**Kick-off: three-bowl HDMI connector assembly machine**

Connector plants still join HDMI type A plugs by hand. They want a small machine for one line that one operator can fill, watch and clear. We will build 30 a year.

**The work.** Three loose parts are poured in:
- an insulator with its contacts, 13.9 x 17.5 x 7 mm
- a rear lid, 12 x 6.5 x 3 mm
- a metal shell, 13.9 x 4.45 mm in section and 9 mm long

The lid slides on from the tail. Its last 0.5 mm, on to the contacts, takes up to 150 N. The shell goes over the nose, and a tongue in it is bent into a notch, which takes about 60 N. A plug without its shell must stop the machine. Good plugs go into the plant's tray, 282 x 370 x 47 mm.

**Targets**
- At least 1,000 plugs an hour.
- Floor space 2.1 x 1.2 m, and 1.6 m high at most, so that the line leader can see over it.
- 350 kg at most, complete.
- Work surface 700 to 900 mm above the floor; bowl rims no higher than 1,350 mm, for filling by hand.
- Supply: 220 V, 50 Hz, 550 W; compressed air at 0.5 MPa.
- Indoors, 10 to 40 °C; we assemble at 20 °C.
- One emergency stop that halts the feeding and takes the force off every driven motion.

**How we build.** We are a small special-machine shop: fabrication, machining and assembly. There is no money or time for press tools. One fitter assembles each machine, and he does not drill or ream at assembly. Any spare piece must go on in the plant and find its place by itself.

**Design reasoning**

**What fits into 3.6 seconds and 550 watts**

A thousand plugs an hour is one every 3.6 s. The forces are small: 150 N for the lid, 60 N for the shell's tongue. Place is harder, because an insulator 13.9 mm wide has to meet a lid from behind, a shell from the front and punches from above.

A rotary table is the first thought. Eight stations, each as wide as my widest unit (116 mm), need a circle of 8 x 116 / π = 295 mm, which would fit. But every nest must be open in front, behind and above, all eight must be alike, and the table needs an indexer and an ejector. A straight track needs one channel, and finished plugs leave at its end. I take the track: 521 mm long, with a pitch of 21 mm. That leaves 7 mm of metal between the 14 mm pockets of the comb that moves the row.

The comb goes in from behind, the stations work, it advances 21 mm, comes out and returns. With the stations' out and back strokes that makes six moves. At half a second each the cycle is 3.0 s, or 1,200 an hour. The longest stroke, 75 mm, then runs at 150 mm/s, and 0.6 s is left for valve delays.

The power limit and the emergency stop choose the drive. Three vibratory bowls at 0.7 A take 3 x 0.7 x 220 = 462 VA, and the controls take 2 A at 24 V, 48 W. Some 40 W remain, less than nine servo drives want. A camshaft could run on that, but it needs a cam and levers for every station, and when it stops it keeps hold of whatever it has clamped. Air brings its own power and lets go when it is vented, so nine air cylinders do the work:

- Lid presses, bore 25 with a 10 mm through rod: 0.5 x π/4 x (25² - 10²) = 206 N, against 150 N.
- Staking, bore 32 with a 12 mm through rod: 346 N, against 60 N.
- Front inserters, bore 20: 157 N, to push parts of a gram or two.
- Comb advance, bore 50: 825 N. That is far more than a 2 kg carriage needs, and a jammed plug will be crushed before the comb stalls, so this cylinder needs a pressure regulator of its own.

Nuts on the tail rods set the depth of the three rams and the comb's pitch.

**From nest to tray**

The left inserter moves an insulator 72 mm from its nest to the channel, so a stroke of 75 mm clears it. The shell needs 29 mm and gets 30. The lid is slid in level from behind, between the cheeks of the tail, so nothing has to fall into place. The comb passes under the lid's guideway with 0.25 mm to spare and over the track's 1 mm backstop with 0.3 mm. That small stack is why the aluminium carriage is faced on both sides.

The track is 42CrMo4 bar bought tempered, then milled and ground. A quench after milling could move slots that give the insulator only 0.1 mm of play. The comb is 2 mm wear steel, hard as sold, for the same reason. Spring leaves hold the plugs while the comb returns.

The rams hang from aluminium gallows behind the track. Staking is the worst case: each of two cheeks takes 173 N, 70.5 mm in front of its column's middle, so 12.2 N m. The column is 20 x 30 mm, and the 11 mm counterbore leaves 9 mm of width: 12,200 / (9 x 30² / 6) = 9 MPa. The cheek tips about its rear edge, so its M6 screw sees 173 x 85.5 / 22 = 670 N, well under its preload of about 9 kN.

Last comes a sprung probe. It gives 2 mm on a shell's rim, 1 mm on a bare nose and nothing at an empty pocket. Only the first puts its window under the fibre sensor.

**Bowls that shake beside a track that must not**

The return pans are 444 and 464 mm across, so three do not fit on the 700 x 620 mm deck. One 15 mm plate under everything would be 1.9 x 1.07 m and weigh 239 kg; with three 41 kg feeders it is already past 350 kg. So each feeder gets its own tube stand, and a 1 mm gap parts each bowl from its chute. The twist takes up to 0.8 mm of it; what the rubber mounts add must be worked out. The chutes fall 263 to 321 mm, with slopes of 39° or more between level ends, where the queue pushes.

Free on the floor, the lightest stand would tip at about 70 N on its rim, so every foot has two lugs for M8 floor anchors, which the plant sets. Someone who leans on the highest rim with 300 N turns its stand with 300 x 1.195 = 359 N m. With the weight left out, one foot at the end of the 467 mm diagonal holds 359 / 0.467 = 770 N at most. The feet are bought for a pull of 2 kN.

Each bowl stands on three packs of two spring leaves, 34 x 2 mm, leaning 30°. A twist of 0.2° moves the packs 0.42 mm at a radius of 120 mm, or 0.48 mm square to the leaf. Over 104 mm free length that gives 3 x 206,000 x 2 x 0.48 / 104² = 55 MPa. The twist also bends the leaf on edge, by 0.2° x sin 30° = 0.00175 rad, which adds 206,000 x 17 x 0.00175 / 104 = 59 MPa at its corners. The sum, 114 MPa, has still to be checked against the leaf's fatigue strength where it rubs at its clamps. The bowl drops 0.24 mm toward the magnet, whose gap is 0.8 mm. I expect resonance near 55 Hz; a variable-frequency controller finds the real value. The base is cast iron, 17 kg, to outweigh the 15 kg bowl; how much of the twist it takes for itself is to be tested. The M8 heads that hold the spring seats would bear on its rough cast skin, so their holes are spot-faced, 1 mm deep.

**Going together without a reamer**

Two round dowel holes, up to 385 mm apart, would often refuse to meet. So one dowel of each pair stands in a reamed hole and the other in a slot that points at it, with 0.52 mm of room each way. That also covers the steel comb on its aluminium bar: 20 K over 304 mm moves them 0.07 mm apart. The staking unit's two cheeks have one dowel each, in a short slot.

Held by screws alone, the comb could stand 0.3 + 0.25 + 0.2 = 0.75 mm off along the track. So its cylinder's bracket has two dowels in the deck, one dowel on the rod's line joins the drive block to the carriage, and a lip under the bar lies against a ball block. Two pins under the carriage lie against its own blocks and place it across the track.

Spare rams go out on their frames, set and locked on a gauge in our shop. The riser's height and the track's floor, each milled to within 0.03 mm, then shift a punch by 0.06 mm at most, little beside the lid's last 0.5 mm. The comb's cylinder with its joint and drive block, the front slides' stops and the separator's blade come set and locked in the same way.

At 30 machines a year, flat work is laser cut, frames are sawn tube welded in a jig, and station pieces are milled. Only the feeder base earns a pattern: 90 castings a year. The bowls are 304 stainless, cut, rolled, spun and TIG welded. Hands pass over the cut edges of the deck, stand tops, bowl walls and pan walls, so these are rounded by about 0.5 mm before finishing; they are drawn square. Cylinders, ball rails, valves, sensors, controller and the 7 inch screen are bought. An M4 x 10 screw would catch only 1.9 of the 2.9 mm of thread behind the earth bar, so M4 x 12 serves there, on the drive covers and on the shell's chute, and no M4 x 10 is in use.

The cabinet comes first, with its controls wired on a plate at the bench. Then follow the deck (51 kg, so the one fitter needs a hoist), the comb drive, the riser and slides, the track, and the rear units, built aside. The post with its screen and the chutes come next, then the feeders, whose levelling feet bring each outlet to its chute and are then anchored. Tubes and leads pass the deck in split grommets, one for each cylinder. In service, a bowl lifts off after one M12 screw, and the drive covers come off in halves with the bowl in place.

**Against the brief**

- Rate: 1,200 an hour by calculation; valve delays and the bowls' feed are to be tested.
- Space: met with the cabinet's door shut, 1,901 x 1,074 mm of 2,100 x 1,200 and 1,382 mm high of 1,600. Missed with it open: the door makes it about 1,350 mm deep, and must be split into two leaves.
- Mass: not shown yet for the complete machine; 295 of 350 kg estimated, which leaves 55 kg for the guard and seats still to come, whose weight has to be worked out.
- Heights: met, deck at 780 mm (700 to 900), highest bowl rim at 825 + 370 = 1,195 mm (1,350 at most).
- Supply: met, 510 of 550 W before the 24 V supply's own losses, which would have to exceed 40 W to break the limit, with air at 0.5 MPa.
- Forces: met, 206 N and 346 N.
- Missing shell: the gauge stops the machine; to be tested on real plugs.
- Tray: met, but closely. Its rim passes 3.5 mm under the track, and the comb's bar stops 3 mm short of it, so a tray pushed hard against the riser gets a nudge; the shelf must get a stop that keeps it clear.
- Temperature: met for the comb's fit, the longest dowelled joint of two metals. But at 40 °C the aluminium carriage shifts the comb 0.05 mm along the steel track, which must be added to the scatter below; running at 10 and 40 °C is to be tested.
- Emergency stop: a safety relay drops feeders and valves and vents the air; to be tested.
- No drilling or reaming at assembly: met by the dowel slots.
- Spares that find their own place: met for the dowelled pieces, the comb's carriage and bar, and the rams on their frames. Missed for the comb's cylinder, a front slide's stop, the separator's blade, a chute or a feeder, whose pitch, place or height still has to be trimmed by hand. The first three come set, but they meet the track through several milled pieces, whose scatter is to be worked out against the 0.1 mm of play there. Chutes need seats on the deck, and feeders on their bolted stands, that fix place and height. Rubber mounts and welds still vary, so each chute's mouth must lie lower and open wider than its outlet by more than that scatter, which is to be measured. A front slide's blade misses too: its screw holes let it stand 0.2 mm off either way, so it needs a dowel.
- One operator: to clear a jam he takes off one strip, held by two to four M3 screws; how long that stops the line is to be tested.

Some weak spots are left. There is no guard over the track, so slides and rams can pinch. A clear guard, fixed where the chutes pass and hinged in front, must cover the stations and the comb's drive, and its switch must vent the air through the safety relay; how fast the force goes is to be tested. Until the floor anchors are in, about 70 N at the rim tips the lightest stand; whether the plant's floor holds them is to be tested. The gauge sees the shell, not whether the lid is home; a sensor after the second press must check that.

The model that follows has neither the guard nor the seats and wider mouths for chutes and feeders yet, nor the other changes asked for here, and must not be released without them.

design.py (build123d, millimetres) builds the pieces and their assembly, and ends with product, the parts list, where each made piece names the folder of its shop programs. Its other words: bodies: what moves as one, the first standing still; joins: how the copies of a body hold; joints: a tree, each at 0 in the pose drawn; after: joints that move first; holds_by: the pair that keeps a setting, or hand, or load; stops: copies that meet at the end of a range; springs: their two ends; cables: drawn only; order: each copy with the way it comes from, and how far; show: about six seconds of the product at work; yearly: how many are made in a year; spec: the ratings, loads, sizes and flows of such a product; drives: what moves each axis; tools: tool points with their payload. Part 1 of 5:

FILE: design.py
"""Three-bowl in-line assembly machine for HDMI type A plug cores."""

import cmath
import math
import random
from contextlib import contextmanager
from functools import cache
from typing import NamedTuple

from build123d import *


# ---------------------------------------------------------------- sizes: shop standards
CLEAR = {3: 3.4, 4: 4.5, 5: 5.5, 6: 6.6, 8: 9, 10: 11, 12: 13}  # clearance holes
PITCH_OF = {3: 0.5, 4: 0.7, 5: 0.8, 6: 1, 8: 1.25, 10: 1.5, 12: 1.75}
HEAD_D = {3: 5.5, 4: 7, 5: 8.5, 6: 10, 8: 13, 10: 16, 12: 18}
SINK_D = {3: 6.5, 4: 8, 5: 9.5, 6: 11}  # counterbores
NUT_FLATS = {5: 8, 6: 10, 10: 16, 12: 18, 16: 24, 19: 24, 22: 27}
WELD_NUT = {8: (14, 6.5), 12: (19, 10)}  # DIN 929: flats, height
CLINCH_HOLE = 5.4  # for an M4 self-clinching nut
DOWEL, DOWEL_L, DOWEL_DEPTH = 6, 20, 12  # ISO 2338 in H7 holes
DOWEL_FLOAT, DOWEL_PLAY = 0.5, 0.04  # the second dowel of a pair stands in a slot: its room each way along the slot, and its play across
WELD_GAP, LEAD_IN = 0.1, 0.5

# ---------------------------------------------------------------- sizes: cabinet
DECK = 780  # top of the plate
PLATE_W, PLATE_D, PLATE_T, PLATE_SINK = 700, 620, 15, 18
CAB_W, CAB_D, CAB_TOP = 680, 600, DECK - PLATE_T
TUBE, TUBE_WALL, TUBE_R = 50, 2, 4
OPEN_W, OPEN_D = CAB_W - 2 * TUBE, CAB_D - 2 * TUBE
LEG_X, LEG_Y, LEG_BOTTOM = (CAB_W - TUBE) / 2, (CAB_D - TUBE) / 2, 62
SILL_H, SILL_TOP, FOOT_RAIL_Z = 100, 235, 85
OPEN_H = CAB_TOP - TUBE - SILL_TOP
PANEL_T, PANEL_Z = 1.5, SILL_TOP + OPEN_H / 2
PANEL_X = CAB_W / 2 - TUBE_R  # outer face of the side panels
VENT_L, VENT_W, VENT_STEP, VENT_COUNT = 120, 5, 14, 6
FOOT_PLATE_T, FOOT_M = 4, 12
LUG, LUG_T = 40, 4
PLATE_SCREWS = [(x, y * (OPEN_D - LUG) / 2) for x in (-200, 200) for y in (-1, 1)] + [(x * (OPEN_W - LUG) / 2, -170) for x in (-1, 1)]
DOOR_GAP, DOOR_DEPTH, DOOR_T, DOOR_R, DOOR_RELIEF, DOOR_WASHER = 4, 16, 1.2, 1.2, 1, 1.6
DOOR_W, DOOR_H = OPEN_W - 2 * DOOR_GAP, OPEN_H - DOOR_WASHER - DOOR_GAP
DOOR_Z = SILL_TOP + DOOR_WASHER + DOOR_H / 2
HINGE_X, HINGE_IN, HINGE_HOLE, DOOR_SWING = 277, 9, 6.2, 105  # hidden pivot pins
STAY_ARM_T, STAY_ARM_L, STAY_ARC, STAY_HOOK_R, STAY_HOOK = 3, 420, (56, 72), 87, 9  # door stays
CHECK, CHECK_R, CHECK_AT = (14, 5, 10), 82, 167  # the lugs that their hooks meet
HINGE_BUSH_D, HINGE_BUSH_L, HINGE_BORE, HINGE_SCREW = 12, 25, 6.1, 8
LOCK_X, LOCK_Z, LOCK_M, LOCK_FLATS, LOCK_PLAY, CAM_PLAY = -258, 490, 19, 16, 0.3, 0.6
DOOR_STOP = (18, 100, 3)
ARM, ARM_WALL, ARM_L, ARM_Y = 25, 1.5, 275, (-266, -38)  # shelf arms
SHELF_X, SHELF_Y, SHELF_T = (352, 618), (-281, -22), 3
BRACE_RUN, BRACE_DROP, BRACE_W, BRACE_T, BRACE_TIP = 215, 90, 24, 5, 4
TRAY_W, TRAY_D, TRAY_H, TRAY_R, TRAY_RIM, TRAY_AT = 282, 370, 47, 30, 7, (485, -111)
BACK_W, BACK_H, BACK_T, BACK_Z = 480, 555, 2, 195  # mounting plate
BACK_SCREWS = [(x, z) for x in (-160, 160) for z in (215, 738)]
TAPPING_PILOT, TAPPING_CLEAR = 3.3, 4.8
LEFT_GLANDS, RIGHT_GLANDS = [(-120, 360), (150, 300)], [(0, 345), (-45, 290)]  # (y, z)
AIR_Y, AIR_Z, AIR_SCREW_STEP = -150, 450, 100  # filter, regulator and oiler
DUMP_Y, DUMP_Z, DUMP_SCREW_STEP = -60, 545, 84
AIR_ENTRY, DUMP_LEAD_ENTRY, EXHAUST_EXIT = (-148, 590), (DUMP_Y, 650), (-185, 325)
ISLAND_Y, ISLAND_Z, VALVE_STEP, VALVES, ISLAND_SCREW = -40, 440, 19, 9, 98  # the valves, inside the right panel and away from the electrics
GROMMET_HOLE = 22
LANES = {"tube": [(-4.2, 0), (4.2, 0)], "lead": [(0, 6), (0, -6)], "fibre": (-4.5, 5.5)}  # in a grommet
LEAD_D, FIBRE_D = 2.8, 2.2

# ---------------------------------------------------------------- sizes: stands
STAND, STAND_TUBE, LIGHT_TUBE, STAND_WALL, STAND_R = 370, 40, 30, 1.5, 3
STAND_LEG, STAND_TOP_T = 695, 4

# ---------------------------------------------------------------- sizes: feeder drive; heights from the stand's top
MOUNT_D, MOUNT_H, MOUNT_STUD, MOUNT_R = 40, 20, 23, 108  # rubber mounts
BASE_D, BASE_FLOOR, BASE_SHOULDER, BASE_TOP, BASE_INSIDE_D, BASE_DRAFT = 336, 42, 62, 76, 306, 1.5
SPIGOT_D, GLAND_Z, WELL_D, WELL_DEPTH = 329.6, 51, 28, 8
COVER_D, COVER_T, COVER_TOP, COVER_SCREW_Z = 332, 1, 216, 69
COVER_GAP, COVER_SCREW_ANGLES = 0.15, (20, 160, 200, 340)  # degrees; the cover's halves meet at the sides
PACK_R, PACK_LEAN, PACK_ANGLES = 120, 30, (90, 210, 330)  # spring packs
MOUNT_ANGLES = (30, 150, 270)
LEAF_W, LEAF_T, LEAF_L, LEAF_HOLES, SPACER_T, CLAMP_T, CLAMP_L = 34, 2, 160, 132, 1, 5, 28  # they tune the bowl to about 55 Hz
PACK_T = 2 * LEAF_T + SPACER_T
SEAT_W, SEAT_H, SEAT_BACK, SEAT_SCREW, LEAF_BOLT = 44, 36, 18, 10, 10
CARRIER_D, CARRIER_Z, CARRIER_T = 300, 205, 15
PACK_Z = (BASE_FLOOR + CARRIER_Z) / 2
COIL_H, COIL_FOOT, COIL_SCREW, ARMATURE_SCREW = 131, (136, 70), 58, 54
MAGNET_GAP, SHIM_T = 0.8, 1  # the shim is chosen at assembly to give this gap
BASE_EARTH, BOWL_KEY_R = (40, -75), 85
SPOT_D, SPOT_DEPTH = 16, 1  # spot faces under the base, for the heads of the spring seats' screws
BOWL_TWIST = 0.2  # degrees each way

# ---------------------------------------------------------------- sizes: bowl; angles count along the feed, 0 at the outlet
BOWL_R, BOWL_T, BOWL_Z, BOWL_RIM = 165, 2, CARRIER_Z + CARRIER_T, 370
BOWL_PLATE_T = 3
BOWL_FLOOR = BOWL_Z + BOWL_PLATE_T
CONE_R, CONE_FLAT_R, CONE_H, CONE_BEND = 144, 25, 22, 10
HUB_D, HUB_WALL, CAP_D, CAP_H = 22, 4, 44, 14
SPIRAL_W, SPIRAL_PITCH, SPIRAL_TURNS, SPIRAL_END = 18, 61, 2, -300
PAN_START, PAN_END, PAN_SKIRT = -295, -45, 4  # the pan's wall hangs this far below its floor
LEDGE_W, LEDGE_HIGH, OUTLET_Z = 20, 340, 326  # outer track
OUTLET_SKIRT, OUTLET_RIM = 312, 342
WINDOW, WINDOW_H = (PAN_END - 22, PAN_END), 18  # rejects return here
WIPER_SPAN, WIPER_AT, WIPER_PLAY, DEFLECTOR_H = 54, -55, 1, 16
# The selector pushes the row on to the ledge's inner edge, where a part drops if its weight lies too far in. The gate pushes off one that has a high end
# at the selector, and the hook draws off one that lies upside down with its rib or ears over the edge. The guide leads the rest into the chute
LEDGE_START, SELECTOR_LEAD, SELECTOR_TIP = -175, (-174, -140), 0.1  # the tip is dressed into the wall after welding
GATE_AT, GATE_SPAN, GATE_PLAY, HOOK = -115, 110, 0.5, (-100, -88, -83, -80)
APRON, GUIDE_LEAD, GUIDE_CATCH, GUIDE_W, OUTLET_PLAY = (-50, -44), (-42, -18), 4, 8, 0.5

# ---------------------------------------------------------------- sizes: the work
# Each part has x along the track and y from its front. The shell covers the core's nose; the lid lies on its tail, behind the body.
PLUG_W, PLUG_H, SHELL_WALL, PLUG_KEY, PLUG_LEAD = 13.9, 4.45, 0.45, 1.2, 0.3  # HDMI type A
NOSE_L, BODY_L, TAIL_L, CORE_H, NOSE_PLAY, NOSE_SLOT = 8, 3, 6.5, 7, 0.05, (10, 6, 1.4)
CORE_L = NOSE_L + BODY_L + TAIL_L
LID_BAY, LID_SEAT, TAIL_H = 12.5, 4.5, 5.5  # the lid stands 0.5 over the tail's cheeks until it is pressed on to the contacts
LID_W, LID_L, LID_T, LID_RIB, LID_H = 12, TAIL_L, 1.5, 1.2, 3
SHELL_L, SHELL_H, EAR_W = 9, 6.5, 2
LANCE, LANCE_SLIT, LANCE_BACK, LANCE_SET = 3, 0.3, 2, 0.6  # a tongue cut in the shell, which about 60 N bend into the nose's notch

# ---------------------------------------------------------------- sizes: track; heights from the deck
PLAY, LANE_PLAY, CHUTE_DROP, MOUTH, ROOF_PLAY = 0.1, 0.6, 0.3, 1, 0.2  # each lane is wider and lower than the chute that feeds it
SLOT_W = PLUG_W + PLAY
STEP, FIRST, POCKETS = 21, -125, 23
INSERT_X, LID_X, SEAT_X, PRESS_X, SHELL_X, STAKE_X, GAUGE_X = (FIRST + STEP * k for k in (0, 1, 5, 12, 16, 17, 20))
TRACK_X, TRACK_W, TRACK_Z, TRACK_TOP, TRACK_STEP = (-165, 356), 72, 38, 52, -144  # left of the step it is a seat for the lids' chute
FLOOR, BACKSTOP_H = TRACK_TOP - ROOF_PLAY - CORE_H, 1
LINE_Y, TAIL_Y = 48, 56  # the middle of a core's body, and its end
CHANNEL = (TAIL_Y - CORE_L - PLAY / 2, TAIL_Y + PLAY / 2)
PLUG_FRONT = CHANNEL[0] + NOSE_L - SHELL_L  # the channel's front wall from the shell's slot on
SEAT_Y, STAKE_Y = TAIL_Y - (LID_L + LID_RIB) / 2, TAIL_Y - TAIL_L - BODY_L - LANCE_BACK
RISER_X, RISER_Y = (-150, 340), (6, 30)
RISER_MID = sum(RISER_Y) / 2
RISER_SCREWS, RISER_DOWELS = (-90, 40, 170, 293), (-60, 268)
TRACK_SCREWS, TRACK_DOWELS = (-104, -10, 80, 188, 274, 330), (-75, 310)
STRIP_T, STRIP_BACK, STRIP_SCREW_Y, STRIP_GAP = 3, 42.5, 4, 0.5  # the screws stand in front of the frames, and each strip draws out by itself
MIDDLE_L, MIDDLE_AT, MIDDLE_KEEPERS, EXIT_KEEPER = 137, (-16, 122), (-46, 36), 328
KEEPER_AT, KEEPER_L, KEEPER_SCREW = [x + u for x in MIDDLE_AT for u in MIDDLE_KEEPERS] + [EXIT_KEEPER], 44, 14
KEEPER_T, KEEPER_R, KEEPER_SLOPE, KEEPER_KNEE, KEEPER_LEG = 0.5, 2, 52, 44.8, 4.8  # a core's body lifts its tip by 0.6
KEEPER_RAMP = (2.5, 8)  # up the leg, along the track
KEEPER_SCREWS = [(x + s * KEEPER_SCREW, STRIP_SCREW_Y) for x in KEEPER_AT for s in (-1, 1)]
ENTRY_STRIP_SCREWS, NEST_SCREWS, EXIT_SCREW = [(-139, STRIP_SCREW_Y), (-98, STRIP_SCREW_Y)], [(198, STRIP_SCREW_Y), (198, 16)], (270, STRIP_SCREW_Y)
NEST_Y, SHELL_Y, LID_Y, LID_FLOOR = -25, 13, 67, FLOOR + LID_SEAT + PLAY
CAP_T = 3

# ---------------------------------------------------------------- sizes: comb drive
COMB_UNDER, COMB_OVER = 0.3, 0.25  # its room over the track's backstop, and under the separator's guideway
COMB_STROKE, COMB_T, COMB_Z, COMB_Y, COMB_POCKET, COMB_LEAD = 10, 2, FLOOR + BACKSTOP_H + COMB_UNDER, (58, 96), 10, 1
COMB_X = (FIRST - STEP + SLOT_W / 2, FIRST + POCKETS * STEP - SLOT_W / 2)
COMB_SCREWS, COMB_DOWELS, COMB_SCREW_Y = [-74 + 76 * k for k in range(6)], (-36, 268), 90
CARRIAGE_X, CARRIAGE_Y, CARRIAGE_Z, CARRIAGE_T = (-270, 250), (34, 96), 13, 6
CARRIAGE_TOP = CARRIAGE_Z + CARRIAGE_T
X_BLOCKS, X_RAIL_Y, Y_BLOCKS, Y_BLOCK_Y = (-90, 225), 60, (-40, 180), 72
BAR_X, BAR_Y, BAR_Z, BAR_FOOT, BAR_WEB, BAR_LIP = (-130, 320), (56, 96), 29, 6, 12, 4
ENGAGE_X, ENGAGE_Z, ENGAGE_W, ENGAGE_SCREW, ENGAGE_TOP = 45, 39, 46, 18, 54
UPRIGHT_T, ROD_GAP, ROD_BITE = 10, 14, 9  # cylinder plate; cylinder's face to the driven face; thread in it
INDEX_X, INDEX_Y, INDEX_Z = -330, 50, 38
INDEX_T, INDEX_W, INDEX_H, INDEX_FOOT, INDEX_FOOT_T, INDEX_SCREW, INDEX_DOWEL = 25, 84, 96, 25, 12, 28, 35
DRIVE_BLOCK, DRIVE_SCREW, DRIVE_PROUD = (18, 36, 29), 12, 3  # the last is its dowel's, over the carriage
MAST_AT, MAST_M, MAST_L, MAST_BITE = (-318, 18), 12, 190, 18
NUT_GUARD_D, NUT_GUARD_WALL, NUT_GUARD_L, NUT_GUARD_T = 40, 2, 22, 3  # round the gap that the index cylinder's stroke nut closes
BLOCK_BITE, SPRING_WASHER_T = 2.7, 1  # of a screw in the 3 deep thread of an MGN9 block; DIN 7980

# ---------------------------------------------------------------- sizes: stations
SLIDE_W, SLIDE_T, SLIDE_Z, SLIDE_TOP, SLIDE_SCREW = 46, 8, 30, 48, 17
SLIDER_W, SLIDER_L, SLIDER_Z, SLIDER_LIP, STOP_REACH = 24, 29, 18, 2, 7.5
BLADE_W, BLADE_T, BLADE_SCREW, BLADE_GROOVE = 13.2, 4, 7, (13.25, 1.5)
BLADE_Z = FLOOR + 0.4
SLIDER_SEAT, BAR_SEAT = SLIDER_Z + 25 - BLOCK_BITE, BAR_Z + 6 - BLOCK_BITE  # under the heads of M3 x 25 and M3 x 6
LONG_STROKE, SHORT_STROKE = 75, 30
# The gauge's probe gives 2 on a shell's rim, 1 on a bare nose and none at an empty pocket; only the first leaves its window under the fibre
PROBE, PROBE_L, PROBE_GIVE, PROBE_TRAVEL, PROBE_STOP, PROBE_WINDOW, GAUGE_EYE = 6, 62, 2, 3, 7, 1.5, 8
PROBE_SCREWS, PROBE_WALL, PROBE_POCKET = [(-8.5, -11), (8.5, 11)], 3, (3.2, 8)
PROBE_SPRING_D, PROBE_WIRE, PROBE_COILS, PROBE_SPRING_FREE = 3, 0.3, 12, 17  # 1.4 N at rest, 2 N on a plug
ENTRY_X, ENTRY_Y, ENTRY_TURN_X, ENTRY_TURN_R = (-192, -100), (-42, -0.2), -136, 80
ENTRY_FLOOR, ENTRY_TOP, ENTRY_SLOT_W = FLOOR + 0.15, TRACK_TOP + 0.5, 14.4
ENTRY_SCREWS, ENTRY_DOWELS, ENTRY_CAP_SCREWS = [(-109, -21), (-140, -7.5)], [(-125, -33), (-182, -12)], [(-109, -36), (-109, -6), (-150, -6)]
COLUMN_Y, COLUMN_SCREW_Y, COLUMN_DOWEL_Y, COLUMN_GRIP = (100, 130), 108, 123, 50
RAM_W, RAM_SCREW, RAM_UNDER, RAM_TOP, RAM_STROKE = 50, 16, 57, 89, 10
CHEEK_T, CHEEK_TOP, BRIDGE_W, BRIDGE_BACK, BRIDGE_TOP, STAKE_STROKE = 20, 130, 76, 80, 94, 20
BRIDGE_SCREWS = [(38, 68), (72, 80)]  # (y, z)
CHEEK_FLOAT = 0.1  # of each cheek's dowel along the track, for the scatter of the bridge's length
BUSH_D, BUSH_BORE, BUSH_L, BUSH_PRESS = 18, 14, 30, 0.05
PUNCH_D, PUNCH_STUD = 13.93, 8
TOMMY_D, TOMMY_Z, STROKE_SPARE = 3.2, 5, 5  # the stroke nuts set the depth within the spare
SEATING_TIP, STAKING_TIP = (4.5, 5, 3.9), (3, 7, 1.5)  # diameter, length, face
# The separator slides a lid from behind, level with the core's seat, between the cheeks and up to the body
LID_STROKE, LID_FRAME_X, LID_AXIS, LID_UPRIGHT = 20, (TRACK_STEP, -86), 58, 120
LID_UNDER, LID_TOP, LID_FRONT, LID_ROOF = COMB_Z + COMB_T + COMB_OVER, LID_FLOOR + LID_H + 2 * CHUTE_DROP, CHANNEL[1] + PLAY, TAIL_Y - TAIL_L
LID_BLADE_W, LID_BLADE_T, LID_BLADE_LEAD = LID_W - PLAY, 3.4, 0.8
LID_CAP_BACK, LID_FINGER, LID_FRAME_SCREWS, HEEL_T = 82, (SEAT_X - 10, 8), (-136, -121), 6
LID_FRAME_DOWELS = (-94, -136)  # far apart, to keep the guideway square to the track
LID_CAP_SCREWS = [(x, y) for x in (-130, -92) for y in (59.5, 77)]

# ---------------------------------------------------------------- sizes: chutes
CHUTE_T, RAIL_LOW, RAIL_HIGH, CHUTE_GAP = 2, -4, 8, 1
CHUTE_FOOT_L, CHUTE_FOOT_T, CHUTE_FOOT_EAR, CHUTE_FOOT_SCREWS = 19, 3, 11, (5, 14)
GUARD_BACK, GUARD_LUG, GUARD_EAR, GUARD_SLOT = 20, (10, 8, 4), (12, 13), 2  # the guard is screwed to the outer rail, and set for height in its slots
STAY_T, STAY_EYE, STAY_TIP = 4, 26, 12
TAB_W, TAB_T, TAB_L, TAB_HOLES, TAB_TOP = 14, 3, 96, (46, 88), 166
SHELL_RECESS = 40

# ---------------------------------------------------------------- sizes: post and screen box
POST_AT, POST_D, POST_WALL, POST_TOP = (-262, 190), 54, 2, 1146
FLANGE_D, FLANGE_T, FLANGE_NECK, FLANGE_BORE, FLANGE_SCREW_R, FLANGE_SEAT = 92, 6, 6, 40, 37, 4
BOX_W, BOX_H, BOX_D, BOX_LEAN, BOX_T, BOX_R, BOX_LIP = 286, 236, 130, 10, 1.5, 2, 20
DOUBLER, BOX_STUD = (160, 110, 5), (68, 25)  # in the floor of the box
BOX_LID_SCREWS = [(x, z) for x in (-120, 120) for z in (13, BOX_H - 13)]
SCREEN, SCREEN_T, SCREEN_UP = (238, 166), 6, 149  # heights along the leaning face
TOUCH_PANEL, DISPLAY = (180, 122), (142, 106)
SCREEN_CUT, SCREEN_DEPTH = (192, 138), 38
SCREEN_CLAMPS, CLAMP_SCREW, CLAMP_Z = [(s, y) for s in (-1, 1) for y in (-40, 40)], 101, -18
BUTTON_X, BUTTON_UP, BUTTON_M = (-99, -33, 33, 99), 28, (22, 16, 16, 22)
BUTTON_HOLE = {16: 16.2, 22: 22.3}  # IEC 60947-5-1

# ---------------------------------------------------------------- sizes: controls on the mounting plate
DIN_RAILS = {"short": (200, 125, 625), "long": (440, 0, 475)}  # EN 60715 35 x 7.5: length, x, z
DIMMER_X, DIMMER_Z, DIMMER_SCREW = (-150, -60, 30), 315, 66
EARTH_AT, SILL_STUDS, DOOR_STUD = (150, 300), [(310, y, SILL_TOP) for y in (180, -190)], (240, DOOR_T - CAB_D / 2, 420)


class Bore(NamedTuple):
    """A compact cylinder of the SDA pattern, with a magnetic piston."""
    bore: float
    square: float
    holes: float
    screw: int
    rod: float
    nose: float
    thread: int
    dead: float
    port: float


BORE = {
    16: Bore(16, 29, 20, 3, 6, 5.5, 5, 28.5, 5),
    20: Bore(20, 34, 24, 4, 8, 5.5, 6, 29.5, 5),
    25: Bore(25, 40, 28, 4, 10, 5.5, 6, 31, 5),
    32: Bore(32, 44, 34, 4, 12, 7, 6, 34.5, 9.7),
    50: Bore(50, 62, 48, 6, 20, 9, 10, 38, 13.2),
}
PORTS = {5: ("Small", "M5", 0.8, 1), 9.7: ("Medium", "G1/8", 0.907, 1.3), 13.2: ("Large", "G1/4", 1.337, 1.6)}  # flow control, thread, pitch, scale
INDEX_BARREL_STROKE, END_CAP, CAP_RECESS, PORT_IN, PORT_BOSS, SWITCH_L, SWITCH_SLOT = 50, 7, 1, 9, 6, 20, 5


class Guide(NamedTuple):
    """A miniature ball rail of the MGN pattern, with a short block."""
    w: float
    h: float
    pitch: float
    block_w: float
    block_l: float
    top: float
    across: float
    along: float
    head_z: float
    thread: float


GUIDE = {9: Guide(9, 6.5, 20, 20, 29, 10, 15, 10, 3, 3), 12: Guide(12, 8, 25, 27, 35, 13, 20, 15, 3.5, 3.5)}
# size, the rail's ends from the block's middle at home, first hole, the holes that take screws
RAILS = {
    "Index": (12, (-40, 60), -27.5, (-27.5, 22.5, 47.5)),
    "Comb": (9, (-24, 27), -19, (-19, 21)),
    "Short": (9, (-17.5, 48), 1, (21, 41)),
    "Long": (9, (-17.5, 94), 4, (24, 84)),
}
RAIL_PINS, PIN, PIN_L, PIN_PROUD = {"Index": (-34, 54), "Comb": (-18, 21), "Short": (2, 42), "Long": (2, 88)}, 3, 8, 1.5  # each rail lies against two pins


class Pan(NamedTuple):
    """The return pan round a bowl: its floor's width, its rim's height at the start, and its floor's at both ends."""
    w: float
    rim: float
    high: float
    low: float

    @property
    def r(self):
        return BOWL_R + self.w + 2 * WELD_GAP

    @property
    def lead_angle(self):
        """The lead wall is a tangent of the bowl."""
        return math.degrees(math.acos(BOWL_R / self.r))

    @property
    def lead_l(self):
        return math.sqrt(self.r**2 - BOWL_R**2) - WELD_GAP


class Work(NamedTuple):
    """A part as it leaves its bowl, with its low end at the selector."""
    across: float
    height: float
    low: float  # the height of that end
    reach: float  # of the gate and the chute's guard over it
    ledge: float  # beside the selector: 1.1 or more past the centre of gravity of a part that lies right, and as much short of one that lies wrong
    hook: float  # by which the ledge swells

    @property
    def gate(self):
        return round(self.low + GATE_PLAY)


class Feeder(NamedTuple):
    """A feeder on its stand, and the chute from it: hand is +1 for a bowl that feeds anticlockwise."""
    top: float
    stand: tuple  # its middle
    tube: float
    rails: tuple  # their upper faces
    spin: float  # of the drive on the stand
    hand: int
    heading: float  # of the chute, upstream
    end: tuple  # of the chute's floor
    run: float
    corners: tuple  # (along, up); None is the outlet's height
    radii: tuple
    part: Work
    floor: float  # the width of the chute's floor
    headroom: float  # in the chute, enough for its bends
    sensor: float  # along the chute
    lugs: tuple  # of the guard, along the chute
    pan: Pan

    @property
    def width(self):
        return self.floor + 2 * WELD_GAP

    @property
    def height(self):
        return self.part.low + self.headroom

    @property
    def ledge_r(self):
        return self.pan.r - WELD_GAP - LEDGE_W

    @property
    def selector_r(self):
        return self.ledge_r + self.part.ledge

    @property
    def outlet_r(self):
        return self.selector_r - (self.part.across + OUTLET_PLAY) / 2


CORE_TURN = 11
CORE_END = (ENTRY_TURN_X - ENTRY_TURN_R * math.sin(math.radians(CORE_TURN)), NEST_Y - ENTRY_TURN_R * (1 - math.cos(math.radians(CORE_TURN))))
FEEDERS = {
    "Core": Feeder(772, (-697, -328), LIGHT_TUBE, (195,), 30, -1, 180 + CORE_TURN, (*CORE_END, DECK + ENTRY_FLOOR + CHUTE_DROP), 620, ((42, 0), (374, None)), (60, 200),
                   Work(CORE_L, CORE_H, TAIL_H, 5.5, 8.7, 0), 19, 0.9, 225, (90, 290, 560), Pan(65, 350, 310, 245)),
    "Lid": Feeder(825, (-738, 255), STAND_TUBE, (345, 245, 180), -10, 1, 180, (TRACK_STEP - CHUTE_GAP, LID_Y, DECK + LID_FLOOR + CHUTE_DROP), 610, ((41, 0), (409, None)), (55, 250),
                  Work(LID_L, LID_H, LID_T, 4.5, 4.8, 3), 7.5, 0.7, 195, (80, 310, 550), Pan(55, 368, 324, 285)),
    "Shell": Feeder(762, (699, 198), STAND_TUBE, (315, 222, 160), 5, -1, 0, (SHELL_X + SLOT_W / 2 + 2, SHELL_Y, DECK + FLOOR + CHUTE_DROP), 480, ((31, 0), (64, 123), (192, None)), (35, 60, 200),
                    Work(SHELL_L, SHELL_H, PLUG_H, 6, 5.8, 5.5), 10, 1.2, 112, (43, 95, 300, 430), Pan(55, 368, 324, 276)),
}
RAM_FRONT = SHELL_Y + FEEDERS["Shell"].width / 2 + CHUTE_T + TAB_T
TAB_X = STAKE_X + (BRIDGE_W + CHEEK_T) / 2
GROMMETS = {"insert": (-78, -215), "shell": (168, -100), "gauge": (253, -100), "index": (-215, 125), "separate": (-165, 160), "seat": (-66, 160), "engage": (45, 205), "press": (105, 165), "stake": (232, 165)}


# ================================================================ features
UP, DOWN, RIGHT, LEFT, BACK, FRONT = (0, 0, 1), (0, 0, -1), (1, 0, 0), (-1, 0, 0), (0, 1, 0), (0, -1, 0)
ON_BASE = (Align.CENTER, Align.CENTER, Align.MIN)
SIDES = (-1, 1)


def polar(r, angle, z=0.0):
    return (r * math.cos(math.radians(angle)), r * math.sin(math.radians(angle)), z)


def span(width, middle=0.0):
    return (middle - width / 2, middle + width / 2)


def block(x, y, z, mode=Mode.ADD):
    """A box between two x, two y and two z."""
    with Locations((min(x), min(y), min(z))):
        Box(abs(x[1] - x[0]), abs(y[1] - y[0]), abs(z[1] - z[0]), align=Align.MIN, mode=mode)


def pocket(x, y, z):
    block(x, y, z, Mode.SUBTRACT)


def boss(points, way, d, length, mode=Mode.ADD):
    with Locations(*[Plane(p, z_dir=way) for p in points]):
        Cylinder(d / 2, length, align=ON_BASE, mode=mode)


def drill(points, way, d, depth):
    boss(points, way, d, depth, Mode.SUBTRACT)


def counterbore(points, way, screw, sink, depth):
    drill(points, way, CLEAR[screw], depth)
    drill(points, way, SINK_D[screw], sink)


def dowel_slot(at, along, way, d, depth, room=DOWEL_FLOAT):
    with BuildSketch(Plane(at, x_dir=along, z_dir=way)) as s:
        SlotCenterToCenter(2 * room, d + DOWEL_PLAY)
    extrude(s.sketch, amount=depth, mode=Mode.SUBTRACT)


def hole_and_slot(points, way, d, depth):
    """Seats for two dowels: a reamed hole places the piece, and a slot that points at it keeps the piece from turning."""
    hole, slot = points
    drill([hole], way, d, depth)
    dowel_slot(slot, Vector(slot) - Vector(hole), way, d, depth)


def hexagon(z, flats, height, mode=Mode.ADD):
    with BuildSketch(Plane.XY.offset(z)) as s:
        RegularPolygon(flats / 2, 6, major_radius=False)
    extrude(s.sketch, amount=height, mode=mode)


def outline(points, plane=Plane.XY):
    with BuildSketch(plane) as s:
        with BuildLine():
            Polyline(*points, close=True)
        make_face()
    return s.sketch


def turned(profile):
    """A profile of (radius, z) revolved about z."""
    revolve(outline(profile, Plane.XZ), axis=Axis.Z)


def sector(r, z, angles, mode=Mode.ADD):
    """A ring between two radii, two heights and two angles."""
    plane = Plane((0, 0, 0), x_dir=polar(1, angles[0]), z_dir=polar(1, angles[0] - 90))
    revolve(outline([(r[0], z[0]), (r[1], z[0]), (r[1], z[1]), (r[0], z[1])], plane), axis=Axis.Z, revolution_arc=angles[1] - angles[0], mode=mode)


def round_edge(r, angles):
    ThreePointArc(polar(r, angles[0]), polar(r, sum(angles) / 2), polar(r, angles[1]))


def lead_edge(radii, angles):
    """An arc that starts at one radius, and runs smoothly into a circle of the other."""
    TangentArc(polar(radii[1], angles[1]), polar(radii[0], angles[0]), tangent=polar(1, angles[1] - 90))


def course(points, radii, side=0.0):
    """A polyline with rounded corners, moved to its left by side: its start, three points of each arc, its end."""
    p = [complex(*q) for q in points]
    ways = [(b - a) / abs(b - a) for a, b in zip(p, p[1:])]
    out = [p[0] + 1j * ways[0] * side]
    for corner, u, v, r in zip(p[1:], ways, ways[1:], radii):
        turn = cmath.phase(v / u)
        hand = math.copysign(1, turn)
        centre = corner - u * r * math.tan(abs(turn) / 2) + 1j * u * r * hand
        out += [centre - 1j * u * (hand * r - side) * cmath.exp(1j * turn * f) for f in (0, 0.5, 1)]
    return [(q.real, q.imag) for q in [*out, p[-1] + 1j * ways[-1] * side]]


def ribbon(points, radii, low, high, plane=Plane.XY):
    """The strip between two offsets of such a polyline: a bent section, a rail or a curved channel."""
    a, b = course(points, radii, low), course(points, radii, high)
    with BuildSketch(plane) as s:
        with BuildLine():
            for edge in (a, b):
                for k in range(0, len(edge) - 1, 3):
                    Line(edge[k], edge[k + 1])
                for k in range(1, len(edge) - 1, 3):
                    ThreePointArc(*edge[k:k + 3])
            Line(a[0], b[0])
            Line(a[-1], b[-1])
        make_face()
    return s.sketch


def square_tube(w, h, wall, r, length):
    """Tube along x about the origin, w along y and h along z."""
    with BuildSketch(Plane.YZ) as s:
        RectangleRounded(w, h, r)
        RectangleRounded(w - 2 * wall, h - 2 * wall, r - wall, mode=Mode.SUBTRACT)
    extrude(s.sketch, amount=length / 2, both=True)


def flat(w, h, t, r=0.0, holes=()):
    """A plate about the origin, on z = 0, with holes (x, y, diameter)."""
    with BuildSketch() as s:
        RectangleRounded(w, h, r) if r else Rectangle(w, h)
        for x, y, d in holes:
            with Locations((x, y)):
                Circle(d / 2, mode=Mode.SUBTRACT)
    extrude(s.sketch, amount=t)


def vents(x, y):
    with BuildSketch() as s:
        with Locations((x, y)):
            with GridLocations(0, VENT_STEP, 1, VENT_COUNT):
                SlotOverall(VENT_L, VENT_W)
    extrude(s.sketch, amount=PANEL_T, mode=Mode.SUBTRACT)


def corners(bore, all_four=True):
    """A cylinder's bolt holes; the small ones are held by a diagonal pair."""
    h = BORE[bore].holes / 2
    return [(h, h), (-h, -h)] + [(h, -h), (-h, h)] * all_four


def block_holes(size):
    g = GUIDE[size]
    return [(a * g.along / 2, b * g.across / 2) for a in SIDES for b in SIDES]


def rail_pins(kind):
    return [(u, (GUIDE[RAILS[kind][0]].w + PIN) / 2) for u in RAIL_PINS[kind]]


# ================================================================ cabinet
@cache
def make_cabinet_leg():
    with BuildPart() as p:
        square_tube(TUBE, TUBE, TUBE_WALL, TUBE_R, CAB_TOP - LEG_BOTTOM)
    return p.part


@cache
def make_side_rail():
    with BuildPart() as p:
        square_tube(TUBE, TUBE, TUBE_WALL, TUBE_R, OPEN_D)
    return p.part


@cache
def make_side_sill():
    with BuildPart() as p:
        square_tube(TUBE, SILL_H, TUBE_WALL, TUBE_R, OPEN_D)
    return p.part


@cache
def make_front_rail():
    with BuildPart() as p:
        square_tube(TUBE, TUBE, TUBE_WALL, TUBE_R, OPEN_W)
        drill([(HINGE_X, HINGE_IN - TUBE / 2, -TUBE / 2)], UP, HINGE_HOLE, TUBE_WALL)
    return p.part


@cache
def make_front_sill():
    with BuildPart() as p:
        square_tube(TUBE, SILL_H, TUBE_WALL, TUBE_R, OPEN_W)
        drill([(HINGE_X, HINGE_IN - TUBE / 2, SILL_H / 2)], DOWN, HINGE_HOLE, TUBE_WALL)
    return p.part


@cache
def make_rear_rail():
    with BuildPart() as p:
        square_tube(TUBE, TUBE, TUBE_WALL, TUBE_R, OPEN_W)
        drill([(x, -TUBE / 2, z - CAB_TOP + TUBE / 2) for x, z in BACK_SCREWS if z > PANEL_Z], BACK, TAPPING_PILOT, TUBE_WALL)
    return p.part


@cache
def make_rear_sill():
    with BuildPart() as p:
        square_tube(TUBE, SILL_H, TUBE_WALL, TUBE_R, OPEN_W)
        drill([(x, -TUBE / 2, z - SILL_TOP + SILL_H / 2) for x, z in BACK_SCREWS if z < PANEL_Z], BACK, TAPPING_PILOT, TUBE_WALL)
    return p.part


@cache
def make_long_foot_rail():
    with BuildPart() as p:
        square_tube(STAND_TUBE, STAND_TUBE, STAND_WALL, STAND_R, OPEN_W)
    return p.part


@cache
def make_short_foot_rail():
    with BuildPart() as p:
        square_tube(STAND_TUBE, STAND_TUBE, STAND_WALL, STAND_R, OPEN_D)
    return p.part


@cache
def make_cabinet_foot_plate():
    with BuildPart() as p:
        flat(TUBE, TUBE, FOOT_PLATE_T, TUBE_R, [(0, 0, CLEAR[FOOT_M])])
    return p.part


@cache
def make_plate_lug():
    with BuildPart() as p:
        flat(LUG, LUG, LUG_T, holes=[(0, 0, CLEAR[8])])
    return p.part


@cache
def make_left_panel():
    with BuildPart() as p:
        flat(OPEN_D, OPEN_H, PANEL_T, holes=[(y, z - PANEL_Z, 12.3) for y, z in LEFT_GLANDS])
        vents(0, -OPEN_H / 2 + 70)
    return p.part


def right_panel_screws():
    return [(AIR_Y + s * AIR_SCREW_STEP / 2, AIR_Z + 50) for s in SIDES] + [(DUMP_Y, DUMP_Z + s * DUMP_SCREW_STEP / 2) for s in SIDES]


RIGHT_ENTRIES = list(zip([*RIGHT_GLANDS, AIR_ENTRY, DUMP_LEAD_ENTRY, EXHAUST_EXIT], (12, 16, 16, 12, 16)))
ISLAND_SCREWS = [(ISLAND_Y + s * ISLAND_SCREW, ISLAND_Z) for s in SIDES]


@cache
def make_right_panel():
    with BuildPart() as p:
        holes = [(spot, d + 0.3) for spot, d in RIGHT_ENTRIES] + [(spot, TAPPING_PILOT) for spot in right_panel_screws()] + [(spot, CLEAR[4]) for spot in ISLAND_SCREWS]
        flat(OPEN_D, OPEN_H, PANEL_T, holes=[(y, z - PANEL_Z, d) for (y, z), d in holes])
        vents(150, OPEN_H / 2 - 70)
    return p.part


@cache
def make_back_panel():
    with BuildPart() as p:
        flat(OPEN_W, OPEN_H, PANEL_T)
    return p.part


@cache
def make_floor_panel():
    with BuildPart() as p:
        flat(OPEN_W, OPEN_D, PANEL_T)
    return p.part


def lock_section(at, play):
    """The barrel's two flats keep it from turning in the door."""
    with BuildSketch() as s:
        with Locations(at):
            Circle((LOCK_M + play) / 2)
            Rectangle(LOCK_FLATS + play, 2 * LOCK_M, mode=Mode.INTERSECT)
    return s.sketch


@cache
def make_door():
    """A pan whose outer face lies on z = 0."""
    with BuildPart() as p:
        short = 2 * (DOOR_R + DOOR_T + DOOR_RELIEF)
        for plane, across, along in ((Plane.XZ, DOOR_W, DOOR_H), (Plane.YZ, DOOR_H, DOOR_W)):
            pan = [(-across / 2, DOOR_DEPTH), (-across / 2, 0), (across / 2, 0), (across / 2, DOOR_DEPTH)]
            extrude(ribbon(pan, [DOOR_R + DOOR_T] * 2, 0, DOOR_T, plane), amount=(along - short) / 2, both=True)
        extrude(lock_section((LOCK_X, DOOR_Z - LOCK_Z), LOCK_PLAY), amount=DOOR_T, mode=Mode.SUBTRACT)
        drill([(HINGE_X, -DOOR_H / 2, HINGE_IN)], BACK, HINGE_HOLE, DOOR_H)
    return p.part


@cache
def make_door_stay():
    """It stiffens a flange of the door, and its hook ends the swing; origin on the pivot."""
    face, hook = DOOR_T + DOOR_R - HINGE_IN + WELD_GAP, CHECK_AT - DOOR_SWING
    with BuildPart() as p:
        block((-STAY_ARM_L, -HINGE_BUSH_D), (face, DOOR_DEPTH - HINGE_IN), (0, STAY_ARM_T))
        sector(STAY_ARC, (0, STAY_ARM_T), (hook - STAY_HOOK, 180))
        sector((STAY_ARC[0], STAY_HOOK_R), (0, STAY_ARM_T), (hook - STAY_HOOK, hook))
    return p.part


@cache
def make_door_check():
    with BuildPart() as p:
        block(span(CHECK[0]), span(CHECK[1]), (0, CHECK[2]))
    return p.part


@cache
def make_hinge_bush():
    with BuildPart() as p:
        boss([(0, 0, 0)], UP, HINGE_BUSH_D, HINGE_BUSH_L)
        drill([(0, 0, 0)], UP, HINGE_BORE, HINGE_BUSH_L)
        drill([(0, 0, HINGE_BUSH_L - HINGE_SCREW)], BACK, 3, HINGE_BUSH_D)
    return p.part


@cache
def make_door_stop():
    with BuildPart() as p:
        flat(*DOOR_STOP)
    return p.part


@cache
def make_shelf_arm():
    with BuildPart() as p:
        square_tube(ARM, ARM, ARM_WALL, STAND_R, ARM_L)
    return p.part


@cache
def make_shelf_brace():
    """Its origin is where the leg meets the arm's underside."""
    with BuildPart() as p:
        rise = BRACE_W * math.hypot(1, BRACE_DROP / BRACE_RUN)
        top = (BRACE_DROP - rise) * (BRACE_RUN / (BRACE_DROP - BRACE_TIP))
        extrude(outline([(0, -BRACE_DROP), (BRACE_RUN, -BRACE_TIP), (BRACE_RUN, 0), (top, 0), (0, rise - BRACE_DROP)]), amount=BRACE_T, dir=UP)
    return p.part


@cache
def make_shelf():
    with BuildPart() as p:
        flat(SHELF_X[1] - SHELF_X[0], SHELF_Y[1] - SHELF_Y[0], SHELF_T, 5)
    return p.part


def back_plate_threads():
    """(x, z) of the M4 self-clinching nuts for the controls."""
    return ([(x + s * (length / 2 - 8), z) for length, x, z in DIN_RAILS.values() for s in SIDES]
            + [(x, DIMMER_Z + s * DIMMER_SCREW) for x in DIMMER_X for s in SIDES] + [EARTH_AT])


@cache
def make_mounting_plate():
    with BuildPart() as p:
        middle = BACK_Z + BACK_H / 2
        flat(BACK_W, BACK_H, BACK_T, 4, [(x, z - middle, TAPPING_CLEAR) for x, z in BACK_SCREWS] + [(x, z - middle, CLINCH_HOLE) for x, z in back_plate_threads()])
    return p.part


def slide_home(stroke):
    """y of a front slider's middle at home: its stop bolt is one stroke short of the riser or the entry block."""
    return (ENTRY_Y[0] if stroke == LONG_STROKE else RISER_Y[0]) - STOP_REACH - stroke - SLIDER_L / 2


def slide_screws(stroke):
    """From the slider's middle at home."""
    return [(s * SLIDE_SCREW, y) for s in SIDES for y in (-4, stroke + 6)]


def slide_dowels(stroke):
    return [(SLIDE_SCREW, stroke - 6), (-SLIDE_SCREW, 8)]


SLIDES = {"insert": (INSERT_X, LONG_STROKE), "shell": (SHELL_X, SHORT_STROKE), "gauge": (GAUGE_X, SHORT_STROKE)}
RAM_COLUMNS = [x + s * RAM_SCREW for x in (SEAT_X, PRESS_X) for s in SIDES] + [STAKE_X + s * (BRIDGE_W + CHEEK_T) / 2 for s in SIDES]
COLUMNS = RAM_COLUMNS + list(LID_FRAME_SCREWS)
INDEX_SCREWS = [(INDEX_X + INDEX_T + INDEX_FOOT / 2, INDEX_Y + s * INDEX_SCREW) for s in SIDES]
INDEX_DOWELS = [(INDEX_X + INDEX_T / 2, INDEX_Y + s * INDEX_DOWEL) for s in SIDES]
FLANGE_SCREWS = [polar(FLANGE_SCREW_R, 45 + 90 * k)[:2] for k in range(4)]


def deck_dowels():
    slides = [(x + u, slide_home(stroke) + v) for x, stroke in SLIDES.values() for u, v in slide_dowels(stroke)]
    return [(x, RISER_MID) for x in RISER_DOWELS] + [(x, COLUMN_DOWEL_Y) for x in (*RAM_COLUMNS, *LID_FRAME_DOWELS)] + ENTRY_DOWELS + INDEX_DOWELS + slides


def deck_pins():
    return [(x + u, X_RAIL_Y + v) for x in X_BLOCKS for u, v in rail_pins("Index")]


@cache
def make_top_plate():
    """Its top face is z = 0."""
    with BuildPart() as p:
        block(span(PLATE_W), span(PLATE_D), (-PLATE_T, 0))
        fillet(p.edges().filter_by(Axis.Z), 3)
        with Locations(*PLATE_SCREWS):
            CounterSinkHole(CLEAR[8] / 2, PLATE_SINK / 2, counter_sink_angle=90)
        drill(list(GROMMETS.values()), DOWN, GROMMET_HOLE, PLATE_T)
        drill([POST_AT], DOWN, FLANGE_BORE, PLATE_T)
        drill([(x, RISER_MID) for x in RISER_SCREWS] + [(x, COLUMN_SCREW_Y) for x in COLUMNS] + ENTRY_SCREWS + INDEX_SCREWS, DOWN, 6, PLATE_T)
        drill([(x + u, slide_home(stroke) + v) for x, stroke in SLIDES.values() for u, v in slide_screws(stroke)], DOWN, 5, PLATE_T)
        drill([(POST_AT[0] + u, POST_AT[1] + v) for u, v in FLANGE_SCREWS], DOWN, 5, PLATE_T)
        drill([(x + u, X_RAIL_Y) for x in X_BLOCKS for u in RAILS["Index"][3]], DOWN, 3, 10)
        drill(deck_dowels(), DOWN, DOWEL, DOWEL_DEPTH)
        drill(deck_pins(), DOWN, PIN, PIN_L)
    return p.part


# ================================================================ stands
@cache
def make_stand_leg():
    with BuildPart() as p:
        square_tube(STAND_TUBE, STAND_TUBE, STAND_WALL, STAND_R, STAND_LEG)
    return p.part


@cache
def make_stand_rail():
    with BuildPart() as p:
        square_tube(STAND_TUBE, STAND_TUBE, STAND_WALL, STAND_R, STAND - 2 * STAND_TUBE)
    return p.part


@cache
def make_light_stand_leg():
    with BuildPart() as p:
        square_tube(LIGHT_TUBE, LIGHT_TUBE, STAND_WALL, STAND_R, STAND_LEG)
    return p.part


@cache
def make_light_stand_rail():
    with BuildPart() as p:
        square_tube(LIGHT_TUBE, LIGHT_TUBE, STAND_WALL, STAND_R, STAND - 2 * LIGHT_TUBE)
    return p.part


@cache
def make_light_stand_foot_plate():
    with BuildPart() as p:
        flat(LIGHT_TUBE, LIGHT_TUBE, FOOT_PLATE_T, STAND_R, [(0, 0, CLEAR[FOOT_M])])
    return p.part


def outlet_angle(f):
    return f.heading + 90 * f.hand


def feeder_place(f):
    """On the stand's top, where the bowl's outlet meets its chute."""
    outlet = Vector(f.end[:2]) + Vector(polar(f.run + CHUTE_GAP, f.heading))
    return Pos(outlet - Vector(polar(f.outlet_r, outlet_angle(f), -f.top)))


def drive_place(f):
    return feeder_place(f) * Rot(0, 0, f.spin)


def stand_top(name):
    f = FEEDERS[name]
    feeder = feeder_place(f).position - Vector(f.stand)
    with BuildPart() as p:
        flat(STAND, STAND, STAND_TOP_T, STAND_R, [(feeder.X + x, feeder.Y + y, CLEAR[8]) for x, y, _ in (polar(MOUNT_R, a + f.spin) for a in MOUNT_ANGLES)])
    return p.part


@cache
def make_core_stand_top():
    return stand_top("Core")


@cache
def make_lid_stand_top():
    return stand_top("Lid")


@cache
def make_shell_stand_top():
    return stand_top("Shell")


@cache
def make_stand_foot_plate():
    with BuildPart() as p:
        flat(STAND_TUBE, STAND_TUBE, FOOT_PLATE_T, STAND_R, [(0, 0, CLEAR[FOOT_M])])
    return p.part


# ================================================================ feeder drive
def seat_screws(z):
    return [tuple(Vector(polar(PACK_R, a, z)) + Vector(polar(s * SEAT_SCREW, a + 90))) for a in PACK_ANGLES for s in SIDES]


def base_radius(z):
    """The cast rim narrows upward by its draft."""
    return BASE_D / 2 - (z - MOUNT_H) * math.tan(math.radians(BASE_DRAFT))


def mount_wells(above=0.0):
    """Cast hollows in the floor, over the mounts."""
    height = WELL_DEPTH + above
    with Locations(*[polar(MOUNT_R, a, BASE_FLOOR - WELL_DEPTH) for a in MOUNT_ANGLES]):
        Cone(WELL_D / 2, WELL_D / 2 + height / 2, height, align=ON_BASE, mode=Mode.SUBTRACT)

@cache
def make_feeder_base():
    with BuildPart() as p:
        turned([(0, MOUNT_H), (BASE_D / 2, MOUNT_H), (base_radius(BASE_SHOULDER), BASE_SHOULDER), (SPIGOT_D / 2, BASE_SHOULDER), (SPIGOT_D / 2, BASE_TOP),
                (BASE_INSIDE_D / 2, BASE_TOP), (BASE_INSIDE_D / 2, BASE_FLOOR), (0, BASE_FLOOR)])
        mount_wells()
        drill(seat_screws(MOUNT_H), UP, CLEAR[8], BASE_FLOOR - MOUNT_H)
        drill(seat_screws(MOUNT_H), UP, SPOT_D, SPOT_DEPTH)
        drill([(s * COIL_SCREW, 0, BASE_FLOOR) for s in SIDES], DOWN, 8, 17)
        drill([(*BASE_EARTH, BASE_FLOOR)], DOWN, 6, 14)
        drill([polar(MOUNT_R, a, MOUNT_H) for a in MOUNT_ANGLES], UP, 8, BASE_FLOOR - MOUNT_H)
        for a in COVER_SCREW_ANGLES:
            drill([polar(BASE_D / 2, a, COVER_SCREW_Z)], polar(-1, a), 4, 20)
        drill([(0, -BASE_D / 2, GLAND_Z)], BACK, 12, 20)
    return p.part


def seat_face(z):
    """How far from its screws a seat's leaning face is, z above its foot."""
    lean = math.radians(PACK_LEAN)
    return (PACK_Z - BASE_FLOOR - z) * math.tan(lean) - PACK_T / 2 / math.cos(lean)


SEAT_BOLT_Z = PACK_Z - BASE_FLOOR - LEAF_HOLES / 2 * math.cos(math.radians(PACK_LEAN)) - PACK_T / 2 * math.sin(math.radians(PACK_LEAN))


@cache
def make_spring_seat():
    """One piece serves below and above, and for both hands."""
    with BuildPart() as p:
        extrude(outline([(-SEAT_BACK, 0), (seat_face(0), 0), (seat_face(SEAT_H), SEAT_H), (-SEAT_BACK, SEAT_H)], Plane.YZ), amount=SEAT_W / 2, both=True)
        drill([(0, s * SEAT_SCREW, 0) for s in SIDES], UP, 8, 20)
        drill([(s * LEAF_BOLT, seat_face(SEAT_BOLT_Z), SEAT_BOLT_Z) for s in SIDES], (0, *polar(-1, PACK_LEAN)[:2]), 8, 20)
    return p.part


@cache
def make_leaf_spring():
    with BuildPart() as p:
        flat(LEAF_W, LEAF_L, LEAF_T, 3, [(a * LEAF_BOLT, b * LEAF_HOLES / 2, CLEAR[8]) for a in SIDES for b in SIDES])
    return p.part


@cache
def make_leaf_spacer():
    with BuildPart() as p:
        flat(LEAF_W, CLAMP_L, SPACER_T, 3, [(s * LEAF_BOLT, 0, CLEAR[8]) for s in SIDES])
    return p.part


@cache
def make_leaf_clamp():
    with BuildPart() as p:
        flat(SEAT_W, CLAMP_L, CLAMP_T, 3, [(s * LEAF_BOLT, 0, CLEAR[8]) for s in SIDES])
    return p.part


@cache
def make_magnet_shim():
    """It draws out sideways once the magnet's screws are slack."""
    with BuildPart() as p:
        with BuildSketch():
            RectangleRounded(*COIL_FOOT, 3)
            with Locations(*[(s * COIL_SCREW, -COIL_FOOT[1] / 2) for s in SIDES]):
                SlotCenterToCenter(COIL_FOOT[1], CLEAR[8], rotation=90, mode=Mode.SUBTRACT)
        extrude(amount=SHIM_T)
    return p.part


def bowl_key(f):
    """Where a dowel in the carrier sets the bowl's outlet."""
    return polar(BOWL_KEY_R, outlet_angle(f) - f.spin)[:2]


@cache
def make_carrier():
    with BuildPart() as p:
        boss([(0, 0, 0)], UP, CARRIER_D, CARRIER_T)
        with Locations(*seat_screws(CARRIER_T)):
            CounterSinkHole(CLEAR[8] / 2, PLATE_SINK / 2, counter_sink_angle=90)
        drill([(s * ARMATURE_SCREW, 0, 0) for s in SIDES], UP, 8, CARRIER_T)
        drill([(0, 0, 0)], UP, 12, CARRIER_T)
        drill([bowl_key(f) for f in FEEDERS.values()], UP, DOWEL, CARRIER_T)
    return p.part


@cache
def make_drive_cover():
    """One of two halves, which come off sideways with the bowl in place."""
    with BuildPart() as p:
        sector((COVER_D / 2 - COVER_T, COVER_D / 2), (BASE_SHOULDER, COVER_TOP), (COVER_GAP, 180 - COVER_GAP))
        for a in COVER_SCREW_ANGLES[:2]:
            drill([polar(COVER_D, a, COVER_SCREW_Z)], polar(-1, a), CLEAR[4], COVER_D * 0.75)
    return p.part


# ================================================================ bowl, TIG welded; drawn for an anticlockwise feed
class Flight(NamedTuple):
    """A flat bar wound on edge: its radii, first and last angle, and the height of its top face at each."""
    r: tuple
    angles: tuple
    z: tuple

    def height(self, angle):
        return self.z[0] + (self.z[1] - self.z[0]) * (angle - self.angles[0]) / (self.angles[1] - self.angles[0])


BOWL_INSIDE = BOWL_R - BOWL_T - WELD_GAP
SPIRAL_SUNK = 360 * BOWL_T / SPIRAL_PITCH  # for this angle the spiral lies in a notch of the plate, so that it starts without a step
SPIRAL = Flight((BOWL_INSIDE - SPIRAL_W, BOWL_INSIDE), (SPIRAL_END - 360 * SPIRAL_TURNS - SPIRAL_SUNK, SPIRAL_END), (BOWL_FLOOR, BOWL_FLOOR + BOWL_T + SPIRAL_PITCH * SPIRAL_TURNS))
PAN_STEP = PAN_END + 1
CONE_SECTION = [(CLEAR[12] / 2, BOWL_T), (CONE_FLAT_R, BOWL_T), (CONE_R - 0.4, BOWL_T + CONE_H)]
CAP_PROFILE = [(CLEAR[12] / 2, 0), (CAP_D / 2, 0), (CAP_D / 2, 3), (CAP_D / 2 - 8, CAP_H), (CLEAR[12] / 2, CAP_H)]


def ledge_flight(pan):
    return Flight((pan.r - WELD_GAP - LEDGE_W, pan.r - WELD_GAP), (PAN_START + 0.1, LEDGE_START - 0.1), (LEDGE_HIGH, OUTLET_Z + CHUTE_DROP))


def floor_flight(pan):
    return Flight((BOWL_R + WELD_GAP, pan.r - WELD_GAP), (PAN_START + 0.1, PAN_END - 0.1), (pan.high, pan.low))


def helix(radius, angles, z):
    rise, turns = z[1] - z[0], (angles[1] - angles[0]) / 360
    return Pos(0, 0, z[0]) * Rot(0, 0, angles[0]) * Rot(180 * (rise < 0), 0, 0) * Edge.make_helix(abs(rise) / turns, abs(rise), radius, lefthand=rise < 0)


def wound(flight):
    path = helix(sum(flight.r) / 2, flight.angles, [z - BOWL_T / 2 for z in flight.z])
    with BuildPart() as p:
        with BuildSketch(Plane(path @ 0, x_dir=polar(1, flight.angles[0]), z_dir=path % 0)):
            Rectangle(flight.r[1] - flight.r[0], BOWL_T)
        sweep(path=path, is_frenet=True)
    return p.part


def trim_along(flight, radius, angles, low, high):
    """Cuts a band out of a wall of this radius that follows a flight, from low to high above it."""
    z, r = [flight.height(a) for a in angles], span(12, radius + 1)
    plane = Plane((0, 0, z[0]), x_dir=polar(1, angles[0]), z_dir=polar(1, angles[0] - 90))
    sweep(outline([(r[0], low), (r[1], low), (r[1], high), (r[0], high)], plane), path=helix(radius, angles, z), is_frenet=True, mode=Mode.SUBTRACT)


def for_hand(hand, part):
    if hand > 0:
        return part
    with BuildPart() as p:
        mirror(part, about=Plane.XZ)
    return p.part


@cache
def make_bowl_plate():
    """Turned over for a clockwise bowl."""
    with BuildPart() as p:
        boss([(0, 0, 0)], UP, 2 * BOWL_INSIDE, BOWL_PLATE_T)
        drill([(0, 0, 0)], UP, CLEAR[12], BOWL_PLATE_T)
        drill([(BOWL_KEY_R, 0, 0)], UP, DOWEL, BOWL_PLATE_T)
        sector((SPIRAL.r[0] - WELD_GAP, BOWL_R), (0, BOWL_PLATE_T), (SPIRAL.angles[0] - 0.1, SPIRAL.angles[0] + SPIRAL_SUNK + 0.1), Mode.SUBTRACT)
    return p.part


@cache
def make_bowl_cone():
    """Spun; drawn as it lies on the mandrel, upside down, with its outer face on z = 0."""
    with BuildPart() as p:
        revolve(ribbon(CONE_SECTION, [CONE_BEND], -BOWL_T, 0, Plane.XZ), axis=Axis.Z)
    return p.part


@cache
def make_bowl_hub():
    with BuildPart() as p:
        boss([(0, 0, 0)], UP, HUB_D, CONE_H)
        drill([(0, 0, 0)], UP, HUB_D - 2 * HUB_WALL, CONE_H)
    return p.part


@cache
def make_bowl_cap():
    with BuildPart() as p:
        turned(CAP_PROFILE)
    return p.part


@cache
def make_spiral_ccw():
    return wound(SPIRAL)


@cache
def make_spiral_cw():
    return for_hand(-1, wound(SPIRAL))


def wall_openings(pan):
    """The notch by which the parts leave, and the window by which rejects return: angles and heights."""
    return [((PAN_START - pan.lead_angle + 360, PAN_START + 360), (LEDGE_HIGH, BOWL_RIM)), (WINDOW, span(WINDOW_H, pan.low - BOWL_T + WINDOW_H / 2))]


def bowl_wall(f):
    with BuildPart() as p:
        sector((BOWL_R - BOWL_T, BOWL_R), (BOWL_Z, BOWL_RIM), (-180, 180))
        for angles, z in wall_openings(f.pan):
            sector(span(10, BOWL_R), z, angles, Mode.SUBTRACT)
    return for_hand(f.hand, p.part)


@cache
def make_core_bowl_wall():
    return bowl_wall(FEEDERS["Core"])
